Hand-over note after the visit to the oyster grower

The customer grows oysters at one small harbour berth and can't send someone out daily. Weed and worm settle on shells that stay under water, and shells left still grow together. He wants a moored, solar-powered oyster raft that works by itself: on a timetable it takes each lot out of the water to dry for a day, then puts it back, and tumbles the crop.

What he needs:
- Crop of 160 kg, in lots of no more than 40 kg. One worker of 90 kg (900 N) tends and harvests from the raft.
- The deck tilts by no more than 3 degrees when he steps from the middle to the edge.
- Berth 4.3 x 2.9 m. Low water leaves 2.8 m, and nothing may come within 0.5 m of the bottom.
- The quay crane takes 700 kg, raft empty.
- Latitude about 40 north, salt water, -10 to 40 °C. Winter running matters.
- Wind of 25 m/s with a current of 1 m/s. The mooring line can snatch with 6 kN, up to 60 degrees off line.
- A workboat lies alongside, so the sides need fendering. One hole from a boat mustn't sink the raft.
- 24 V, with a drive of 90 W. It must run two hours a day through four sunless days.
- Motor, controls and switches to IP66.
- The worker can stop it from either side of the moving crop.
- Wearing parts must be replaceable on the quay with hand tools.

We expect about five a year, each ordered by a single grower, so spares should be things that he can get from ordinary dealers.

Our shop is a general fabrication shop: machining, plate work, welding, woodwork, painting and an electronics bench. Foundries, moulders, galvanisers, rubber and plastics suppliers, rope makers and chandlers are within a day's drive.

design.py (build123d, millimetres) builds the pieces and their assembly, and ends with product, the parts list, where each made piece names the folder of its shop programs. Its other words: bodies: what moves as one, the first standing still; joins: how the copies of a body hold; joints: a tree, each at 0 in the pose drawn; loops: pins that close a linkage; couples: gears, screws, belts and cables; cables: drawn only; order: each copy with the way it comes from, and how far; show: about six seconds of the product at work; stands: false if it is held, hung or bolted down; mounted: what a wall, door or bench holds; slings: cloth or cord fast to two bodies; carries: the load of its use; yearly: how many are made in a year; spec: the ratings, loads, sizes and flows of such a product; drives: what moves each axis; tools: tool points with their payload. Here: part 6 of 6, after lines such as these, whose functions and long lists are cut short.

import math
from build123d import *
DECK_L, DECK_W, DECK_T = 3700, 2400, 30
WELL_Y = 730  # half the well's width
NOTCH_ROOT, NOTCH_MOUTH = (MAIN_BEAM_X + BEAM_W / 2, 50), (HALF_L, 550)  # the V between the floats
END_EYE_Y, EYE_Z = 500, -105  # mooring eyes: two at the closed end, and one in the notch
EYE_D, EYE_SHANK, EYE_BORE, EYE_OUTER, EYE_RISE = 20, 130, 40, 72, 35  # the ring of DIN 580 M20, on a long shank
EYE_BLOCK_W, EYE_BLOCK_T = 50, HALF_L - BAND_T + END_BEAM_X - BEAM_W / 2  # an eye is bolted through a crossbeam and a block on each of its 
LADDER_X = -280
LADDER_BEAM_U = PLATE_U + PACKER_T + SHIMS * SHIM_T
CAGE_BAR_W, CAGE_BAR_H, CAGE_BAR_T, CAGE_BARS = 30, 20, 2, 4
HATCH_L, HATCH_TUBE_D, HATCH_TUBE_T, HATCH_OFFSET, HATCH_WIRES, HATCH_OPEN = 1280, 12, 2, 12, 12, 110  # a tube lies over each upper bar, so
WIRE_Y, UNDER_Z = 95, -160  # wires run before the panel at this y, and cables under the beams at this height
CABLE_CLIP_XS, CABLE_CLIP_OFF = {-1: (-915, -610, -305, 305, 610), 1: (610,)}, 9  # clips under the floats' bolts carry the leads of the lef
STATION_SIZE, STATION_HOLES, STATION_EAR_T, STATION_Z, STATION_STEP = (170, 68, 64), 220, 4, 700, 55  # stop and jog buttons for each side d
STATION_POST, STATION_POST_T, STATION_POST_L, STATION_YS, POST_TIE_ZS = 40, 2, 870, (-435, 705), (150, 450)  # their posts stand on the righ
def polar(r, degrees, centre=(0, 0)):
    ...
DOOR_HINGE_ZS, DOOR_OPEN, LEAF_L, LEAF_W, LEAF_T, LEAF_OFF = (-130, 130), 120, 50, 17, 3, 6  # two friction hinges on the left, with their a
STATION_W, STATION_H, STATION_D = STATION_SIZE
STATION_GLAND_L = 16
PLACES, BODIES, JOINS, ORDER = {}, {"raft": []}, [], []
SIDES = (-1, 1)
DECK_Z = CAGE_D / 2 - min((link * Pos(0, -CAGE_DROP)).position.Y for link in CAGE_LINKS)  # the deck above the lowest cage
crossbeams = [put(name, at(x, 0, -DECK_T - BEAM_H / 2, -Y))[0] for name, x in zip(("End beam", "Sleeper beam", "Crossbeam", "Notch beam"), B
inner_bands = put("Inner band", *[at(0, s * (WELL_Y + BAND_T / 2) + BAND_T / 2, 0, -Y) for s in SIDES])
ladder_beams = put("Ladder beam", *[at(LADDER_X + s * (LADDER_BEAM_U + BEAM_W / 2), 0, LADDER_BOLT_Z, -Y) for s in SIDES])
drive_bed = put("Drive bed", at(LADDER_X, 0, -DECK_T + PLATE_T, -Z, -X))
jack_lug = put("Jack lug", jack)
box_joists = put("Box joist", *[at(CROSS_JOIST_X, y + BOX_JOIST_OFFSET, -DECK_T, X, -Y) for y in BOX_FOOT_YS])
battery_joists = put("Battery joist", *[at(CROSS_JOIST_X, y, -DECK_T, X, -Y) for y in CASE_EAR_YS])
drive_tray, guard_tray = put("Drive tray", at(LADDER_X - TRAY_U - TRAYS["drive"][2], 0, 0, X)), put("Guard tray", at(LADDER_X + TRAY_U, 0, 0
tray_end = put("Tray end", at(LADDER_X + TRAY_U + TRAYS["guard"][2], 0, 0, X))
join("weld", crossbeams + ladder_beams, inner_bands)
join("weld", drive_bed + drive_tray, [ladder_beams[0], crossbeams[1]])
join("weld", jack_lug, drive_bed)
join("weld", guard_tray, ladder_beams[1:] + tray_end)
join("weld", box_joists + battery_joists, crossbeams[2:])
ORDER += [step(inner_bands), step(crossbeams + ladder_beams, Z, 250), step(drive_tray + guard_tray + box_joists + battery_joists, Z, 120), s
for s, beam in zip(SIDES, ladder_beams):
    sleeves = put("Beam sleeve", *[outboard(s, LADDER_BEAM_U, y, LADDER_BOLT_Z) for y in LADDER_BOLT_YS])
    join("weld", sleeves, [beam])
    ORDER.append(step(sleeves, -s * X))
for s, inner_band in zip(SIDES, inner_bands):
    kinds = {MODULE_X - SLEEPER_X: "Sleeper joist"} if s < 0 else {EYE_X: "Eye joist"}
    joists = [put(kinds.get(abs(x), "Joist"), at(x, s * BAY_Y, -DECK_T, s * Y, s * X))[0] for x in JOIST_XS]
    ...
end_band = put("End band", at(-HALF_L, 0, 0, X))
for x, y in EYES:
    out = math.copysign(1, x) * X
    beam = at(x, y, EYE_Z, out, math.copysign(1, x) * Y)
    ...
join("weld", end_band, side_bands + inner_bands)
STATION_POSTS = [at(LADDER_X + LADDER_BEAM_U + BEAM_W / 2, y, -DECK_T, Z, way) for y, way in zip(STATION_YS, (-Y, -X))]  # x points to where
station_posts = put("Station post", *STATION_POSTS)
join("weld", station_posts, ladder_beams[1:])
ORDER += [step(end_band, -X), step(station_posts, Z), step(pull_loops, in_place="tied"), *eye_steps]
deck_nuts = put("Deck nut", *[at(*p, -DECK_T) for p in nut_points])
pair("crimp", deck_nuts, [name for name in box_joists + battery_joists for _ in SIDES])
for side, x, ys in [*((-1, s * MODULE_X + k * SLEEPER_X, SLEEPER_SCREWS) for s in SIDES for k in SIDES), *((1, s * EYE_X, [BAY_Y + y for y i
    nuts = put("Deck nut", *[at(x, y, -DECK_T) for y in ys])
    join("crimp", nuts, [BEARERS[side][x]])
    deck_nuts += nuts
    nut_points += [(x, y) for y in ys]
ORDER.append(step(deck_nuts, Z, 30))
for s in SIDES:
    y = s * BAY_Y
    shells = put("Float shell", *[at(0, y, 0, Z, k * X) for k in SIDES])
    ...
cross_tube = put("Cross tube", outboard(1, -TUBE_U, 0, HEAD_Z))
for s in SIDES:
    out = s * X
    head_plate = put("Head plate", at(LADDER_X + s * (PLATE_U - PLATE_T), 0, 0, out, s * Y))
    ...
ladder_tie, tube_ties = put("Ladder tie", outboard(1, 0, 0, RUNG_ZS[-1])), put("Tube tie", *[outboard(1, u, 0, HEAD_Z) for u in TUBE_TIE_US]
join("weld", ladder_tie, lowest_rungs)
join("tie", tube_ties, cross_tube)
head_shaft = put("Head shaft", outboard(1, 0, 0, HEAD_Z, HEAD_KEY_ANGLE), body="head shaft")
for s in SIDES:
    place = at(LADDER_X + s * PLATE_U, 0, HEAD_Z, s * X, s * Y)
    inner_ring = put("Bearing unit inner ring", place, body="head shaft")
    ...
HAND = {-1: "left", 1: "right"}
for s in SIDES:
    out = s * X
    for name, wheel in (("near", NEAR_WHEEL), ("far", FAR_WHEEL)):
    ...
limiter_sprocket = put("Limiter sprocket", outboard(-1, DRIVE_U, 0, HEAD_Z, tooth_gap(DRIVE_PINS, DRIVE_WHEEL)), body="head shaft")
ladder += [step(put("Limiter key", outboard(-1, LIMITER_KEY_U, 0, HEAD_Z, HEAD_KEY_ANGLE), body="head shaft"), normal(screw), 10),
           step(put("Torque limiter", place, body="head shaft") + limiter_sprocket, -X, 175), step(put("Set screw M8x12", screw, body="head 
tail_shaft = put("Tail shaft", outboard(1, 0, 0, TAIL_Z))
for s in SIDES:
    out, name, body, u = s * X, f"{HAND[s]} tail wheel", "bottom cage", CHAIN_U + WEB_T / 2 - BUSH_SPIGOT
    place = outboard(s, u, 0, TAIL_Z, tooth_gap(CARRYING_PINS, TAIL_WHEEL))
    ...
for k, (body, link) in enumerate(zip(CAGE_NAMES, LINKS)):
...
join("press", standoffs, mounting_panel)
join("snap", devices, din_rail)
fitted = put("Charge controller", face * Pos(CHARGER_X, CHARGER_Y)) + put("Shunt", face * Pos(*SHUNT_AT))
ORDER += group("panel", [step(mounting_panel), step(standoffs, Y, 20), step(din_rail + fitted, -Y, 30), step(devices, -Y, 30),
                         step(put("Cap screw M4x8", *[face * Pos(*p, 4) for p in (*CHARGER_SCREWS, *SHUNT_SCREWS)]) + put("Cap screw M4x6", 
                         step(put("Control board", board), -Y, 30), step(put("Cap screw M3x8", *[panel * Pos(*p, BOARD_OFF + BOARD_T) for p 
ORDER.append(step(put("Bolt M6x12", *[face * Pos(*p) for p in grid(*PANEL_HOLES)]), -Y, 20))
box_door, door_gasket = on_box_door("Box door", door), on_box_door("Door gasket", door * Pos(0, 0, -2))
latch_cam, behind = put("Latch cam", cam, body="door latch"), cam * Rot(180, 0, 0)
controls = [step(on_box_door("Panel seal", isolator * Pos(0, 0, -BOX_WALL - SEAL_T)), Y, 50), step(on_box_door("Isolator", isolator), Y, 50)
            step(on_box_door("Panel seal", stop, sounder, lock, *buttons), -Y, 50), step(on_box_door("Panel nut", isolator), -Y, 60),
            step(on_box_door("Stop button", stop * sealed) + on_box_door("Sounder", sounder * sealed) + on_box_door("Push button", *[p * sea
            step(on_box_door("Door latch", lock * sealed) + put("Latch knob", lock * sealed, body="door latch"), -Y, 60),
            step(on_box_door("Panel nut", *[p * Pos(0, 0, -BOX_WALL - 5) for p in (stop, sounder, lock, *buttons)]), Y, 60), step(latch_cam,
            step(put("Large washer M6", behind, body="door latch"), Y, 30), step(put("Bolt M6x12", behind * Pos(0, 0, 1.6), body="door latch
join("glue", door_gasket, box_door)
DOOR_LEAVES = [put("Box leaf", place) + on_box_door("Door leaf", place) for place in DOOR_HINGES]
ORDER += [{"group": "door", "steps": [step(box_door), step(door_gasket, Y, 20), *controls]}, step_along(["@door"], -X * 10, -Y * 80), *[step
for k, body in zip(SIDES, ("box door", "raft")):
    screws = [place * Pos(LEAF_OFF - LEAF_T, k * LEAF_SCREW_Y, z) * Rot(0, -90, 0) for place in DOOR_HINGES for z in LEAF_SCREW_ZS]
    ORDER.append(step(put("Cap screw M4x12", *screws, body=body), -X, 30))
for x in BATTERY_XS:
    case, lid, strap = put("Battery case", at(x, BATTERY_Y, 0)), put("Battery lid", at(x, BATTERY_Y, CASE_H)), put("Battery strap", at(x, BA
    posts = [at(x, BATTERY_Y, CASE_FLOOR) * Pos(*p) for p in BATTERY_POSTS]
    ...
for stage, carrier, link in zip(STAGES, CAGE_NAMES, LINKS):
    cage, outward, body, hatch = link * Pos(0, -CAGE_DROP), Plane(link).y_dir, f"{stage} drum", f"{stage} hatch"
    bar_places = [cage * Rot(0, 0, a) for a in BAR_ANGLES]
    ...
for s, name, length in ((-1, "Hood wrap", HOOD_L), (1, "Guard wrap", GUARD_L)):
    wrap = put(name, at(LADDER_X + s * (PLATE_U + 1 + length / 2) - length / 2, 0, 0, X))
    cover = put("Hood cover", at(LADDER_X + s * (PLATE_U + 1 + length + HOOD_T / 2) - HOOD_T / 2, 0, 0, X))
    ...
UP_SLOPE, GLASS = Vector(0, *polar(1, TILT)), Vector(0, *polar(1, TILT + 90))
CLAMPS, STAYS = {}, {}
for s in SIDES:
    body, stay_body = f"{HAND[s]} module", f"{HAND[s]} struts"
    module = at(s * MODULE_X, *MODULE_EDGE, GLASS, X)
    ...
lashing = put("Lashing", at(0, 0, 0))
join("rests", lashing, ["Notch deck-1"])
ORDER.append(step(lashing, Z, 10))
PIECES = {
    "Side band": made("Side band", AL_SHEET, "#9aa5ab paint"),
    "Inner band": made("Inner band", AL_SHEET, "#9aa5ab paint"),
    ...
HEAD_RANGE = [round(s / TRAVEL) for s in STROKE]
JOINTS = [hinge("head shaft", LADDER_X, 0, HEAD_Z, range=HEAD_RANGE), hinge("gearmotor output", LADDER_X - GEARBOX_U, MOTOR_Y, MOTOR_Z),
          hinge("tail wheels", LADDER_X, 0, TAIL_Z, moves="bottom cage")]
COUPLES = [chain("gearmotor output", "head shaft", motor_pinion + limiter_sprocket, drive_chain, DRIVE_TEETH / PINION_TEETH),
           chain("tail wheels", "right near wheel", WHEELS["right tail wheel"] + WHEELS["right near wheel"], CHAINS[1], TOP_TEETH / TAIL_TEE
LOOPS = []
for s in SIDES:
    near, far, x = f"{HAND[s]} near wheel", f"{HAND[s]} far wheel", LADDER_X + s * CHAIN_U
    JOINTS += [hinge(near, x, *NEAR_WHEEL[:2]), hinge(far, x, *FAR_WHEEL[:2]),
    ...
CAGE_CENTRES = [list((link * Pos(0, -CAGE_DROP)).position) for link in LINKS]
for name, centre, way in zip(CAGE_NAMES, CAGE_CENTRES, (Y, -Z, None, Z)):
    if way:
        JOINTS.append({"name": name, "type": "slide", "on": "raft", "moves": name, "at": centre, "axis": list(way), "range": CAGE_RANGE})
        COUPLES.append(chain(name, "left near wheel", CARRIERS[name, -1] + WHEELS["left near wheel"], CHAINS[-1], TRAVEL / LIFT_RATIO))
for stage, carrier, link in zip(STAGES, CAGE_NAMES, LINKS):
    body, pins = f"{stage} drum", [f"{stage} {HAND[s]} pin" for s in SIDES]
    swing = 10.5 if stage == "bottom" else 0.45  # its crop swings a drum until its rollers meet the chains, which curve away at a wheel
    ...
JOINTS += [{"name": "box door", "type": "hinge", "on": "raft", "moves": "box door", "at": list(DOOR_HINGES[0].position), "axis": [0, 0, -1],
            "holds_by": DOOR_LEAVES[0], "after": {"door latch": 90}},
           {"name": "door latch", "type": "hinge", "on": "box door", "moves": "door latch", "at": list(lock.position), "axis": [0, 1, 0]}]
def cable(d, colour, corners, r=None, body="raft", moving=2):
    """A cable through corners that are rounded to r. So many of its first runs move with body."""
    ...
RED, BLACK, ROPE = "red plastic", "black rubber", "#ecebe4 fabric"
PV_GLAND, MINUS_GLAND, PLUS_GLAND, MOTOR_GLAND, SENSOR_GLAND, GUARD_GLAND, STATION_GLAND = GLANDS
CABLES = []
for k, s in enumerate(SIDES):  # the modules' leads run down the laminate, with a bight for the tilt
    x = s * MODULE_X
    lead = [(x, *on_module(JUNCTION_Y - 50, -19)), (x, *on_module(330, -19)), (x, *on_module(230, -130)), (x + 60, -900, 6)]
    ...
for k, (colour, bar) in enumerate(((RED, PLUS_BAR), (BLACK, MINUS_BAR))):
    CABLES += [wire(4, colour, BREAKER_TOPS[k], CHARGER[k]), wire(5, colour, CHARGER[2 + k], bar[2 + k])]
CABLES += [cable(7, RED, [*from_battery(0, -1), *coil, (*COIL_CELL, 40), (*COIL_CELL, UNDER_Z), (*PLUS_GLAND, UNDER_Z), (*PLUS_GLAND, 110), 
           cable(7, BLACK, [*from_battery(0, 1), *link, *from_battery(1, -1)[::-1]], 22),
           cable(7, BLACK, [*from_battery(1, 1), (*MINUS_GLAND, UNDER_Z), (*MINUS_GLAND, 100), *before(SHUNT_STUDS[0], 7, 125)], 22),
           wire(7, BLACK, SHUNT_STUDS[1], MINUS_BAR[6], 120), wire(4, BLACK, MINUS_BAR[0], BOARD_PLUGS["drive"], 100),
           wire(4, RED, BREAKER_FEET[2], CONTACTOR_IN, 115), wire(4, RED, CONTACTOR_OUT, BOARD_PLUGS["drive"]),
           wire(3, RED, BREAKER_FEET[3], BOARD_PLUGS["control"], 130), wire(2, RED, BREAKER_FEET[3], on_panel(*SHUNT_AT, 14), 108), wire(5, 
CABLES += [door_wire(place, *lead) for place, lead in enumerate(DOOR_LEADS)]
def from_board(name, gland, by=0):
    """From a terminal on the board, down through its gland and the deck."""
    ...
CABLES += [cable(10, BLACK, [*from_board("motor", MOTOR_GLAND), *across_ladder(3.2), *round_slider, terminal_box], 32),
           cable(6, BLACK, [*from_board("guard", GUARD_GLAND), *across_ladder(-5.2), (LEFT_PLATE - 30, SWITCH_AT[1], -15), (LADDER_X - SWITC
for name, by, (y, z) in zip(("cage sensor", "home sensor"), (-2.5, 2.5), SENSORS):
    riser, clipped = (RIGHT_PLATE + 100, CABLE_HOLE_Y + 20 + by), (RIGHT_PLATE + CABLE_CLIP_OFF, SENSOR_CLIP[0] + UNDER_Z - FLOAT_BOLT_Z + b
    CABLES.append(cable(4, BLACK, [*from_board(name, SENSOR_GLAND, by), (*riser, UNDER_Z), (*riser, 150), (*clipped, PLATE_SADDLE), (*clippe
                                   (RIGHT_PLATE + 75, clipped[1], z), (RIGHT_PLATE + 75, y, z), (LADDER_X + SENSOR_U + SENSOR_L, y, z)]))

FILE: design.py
for s, name, place in zip(SIDES, ("near station", "far station"), STATION_POSTS):  # along the inner band, up beside the beam, and up the post
    x, clipped, gland = LADDER_X + LADDER_BEAM_U - 4, (s * (WELL_Y - CABLE_CLIP_OFF - 2.4), UNDER_Z - 2.4), DECK_T + STATION_Z - STATION_W / 2 - STATION_GLAND_L
    up_post = [tuple((place * Pos(STATION_POST / 2 + off, 0, z - DECK_Z)).position) for off, z in ((3.2, 110), (3.2, gland - 110), (STATION_D / 2, gland - 40), (STATION_D / 2, gland))]
    by_beam = [(x, up_post[0][1], clipped[1]), (x, up_post[0][1], 0)] if s < 0 else [(x, clipped[0], 0)]
    CABLES.append(cable(6, BLACK, [*from_board(name, STATION_GLAND, 3.1 * s), (STATION_GLAND[0], *clipped), (x, *clipped), *by_beam, *up_post]))

# The mooring line, a spare line that hangs from the far deck, and the dark line along the near float's end
eye = (NOTCH_ROOT[0] + EYE_BLOCK_T + EYE_RISE, 0, EYE_Z)
CABLES += [cable(14, ROPE, [eye, (1515, 15, -150), (1570, 90, -200), (1750, 110, -370), (2200, 40, -430), (2700, 0, -390)], 900),
           cable(12, ROPE, [(1400, 860, 7), (1300, 760, 7), (1450, 620, 7), (1560, 370, 10), (1655, 287, 14), (1660, 283, -60), (1665, 280, -330), (1690, 200, -500), (1760, 290, -490), (1700, 300, -300),
                            (1680, 312, -60), (1675, 316, 14), (1590, 390, 22), (1640, 620, 7), (1750, 548, 10), (1825, 484, 14), (1830, 480, -60), (1850, 440, -400), (1890, 250, -510),
                            (1900, -350, -510), (1900, -520, -370), (1880, -680, -320)], 200),
           cable(24, "#1b1c1a fabric", [eye, (1505, -15, -165), (1600, -150, -200), (1830, -560, -230), (1850, -740, -390), (1830, -1150, -510)], 400)]

product = {
    "name": "Solar oyster raft",
    "yearly": 5,
    "pieces": PIECES,
    "bodies": BODIES,
    "joins": JOINS,
    "joints": JOINTS,
    "couples": COUPLES,
    "loops": LOOPS,
    "cables": CABLES,
    # A stay is taut at this tilt, and goes slack as its module is lowered
    "slings": [[STAYS[s][0], "raft", f"{HAND[s]} module"] for s in SIDES],
    # Gearmotor and chain could bring 160 N m; the peak is the limiter's setting, and the rating nine tenths of that
    "drives": [{"joint": "head shaft", "by": gearmotor, "rated": 63, "peak": 70, "speed": 8.6, "brake": True}],
    "tools": [{"on": f"Cage bar-{CAGE_BARS * k + 1}", "at": centre, "payload_kg": 40} for k, centre in enumerate(CAGE_CENTRES)],
    "order": ORDER,
    "stands": False,
    "mounted": [f"Float shell-{k}" for k in (1, 2, 3, 4)],  # it floats: the water bears them, and nothing is bolted down
    "carries": [{"on": ["Side deck-3"], "newtons": 900}],
    "spec": {"grams": 530000, "volts": 24, "watts": 90, "ip": 66,  # the empty mass is an estimate
             "loads": [{"on": "Mooring eye-1", "newtons": 2400, "way": [-1, 0, 0]}, {"on": "Mooring eye-3", "newtons": 2400, "way": [1, 0, 0]},  # wind of 25 m/s, current of 1 m/s
                       {"on": "Mooring eye-3", "newtons": 6000, "way": [*polar(1, 60), 0]},  # a snatch, with the raft yawed
                       {"on": "Lifting lug-1", "newtons": 5000, "way": [0, 0, 1]},  # raft and crop, hanging on two legs of the sling
                       {"on": "Module frame-1", "newtons": 750, "way": list(GLASS)}, {"on": "Module frame-2", "newtons": 750, "way": list(-GLASS)}]},
    "show": [{"move": {"left module": -8, "right module": -8}, "seconds": 0.5}, {"move": {"left module": 0, "right module": 0}, "seconds": 0.5},
             {"move": {"head shaft": HEAD_RANGE[0]}, "seconds": 1.2, "steady": True}, {"move": {"head shaft": HEAD_RANGE[1]}, "seconds": 1.6, "steady": True},
             {"move": {"head shaft": 0}, "seconds": 0.4, "steady": True}, {"move": {"top left pin": 25, "top right pin": 25, "door latch": 90}, "seconds": 0.3},
             {"move": {"top hatch": HATCH_OPEN, "box door": DOOR_OPEN}, "seconds": 0.9}, {"move": {"top hatch": 0, "box door": 0}, "seconds": 0.8},
             {"move": {"top left pin": 0, "top right pin": 0, "door latch": 0}, "seconds": 0.3}],
}
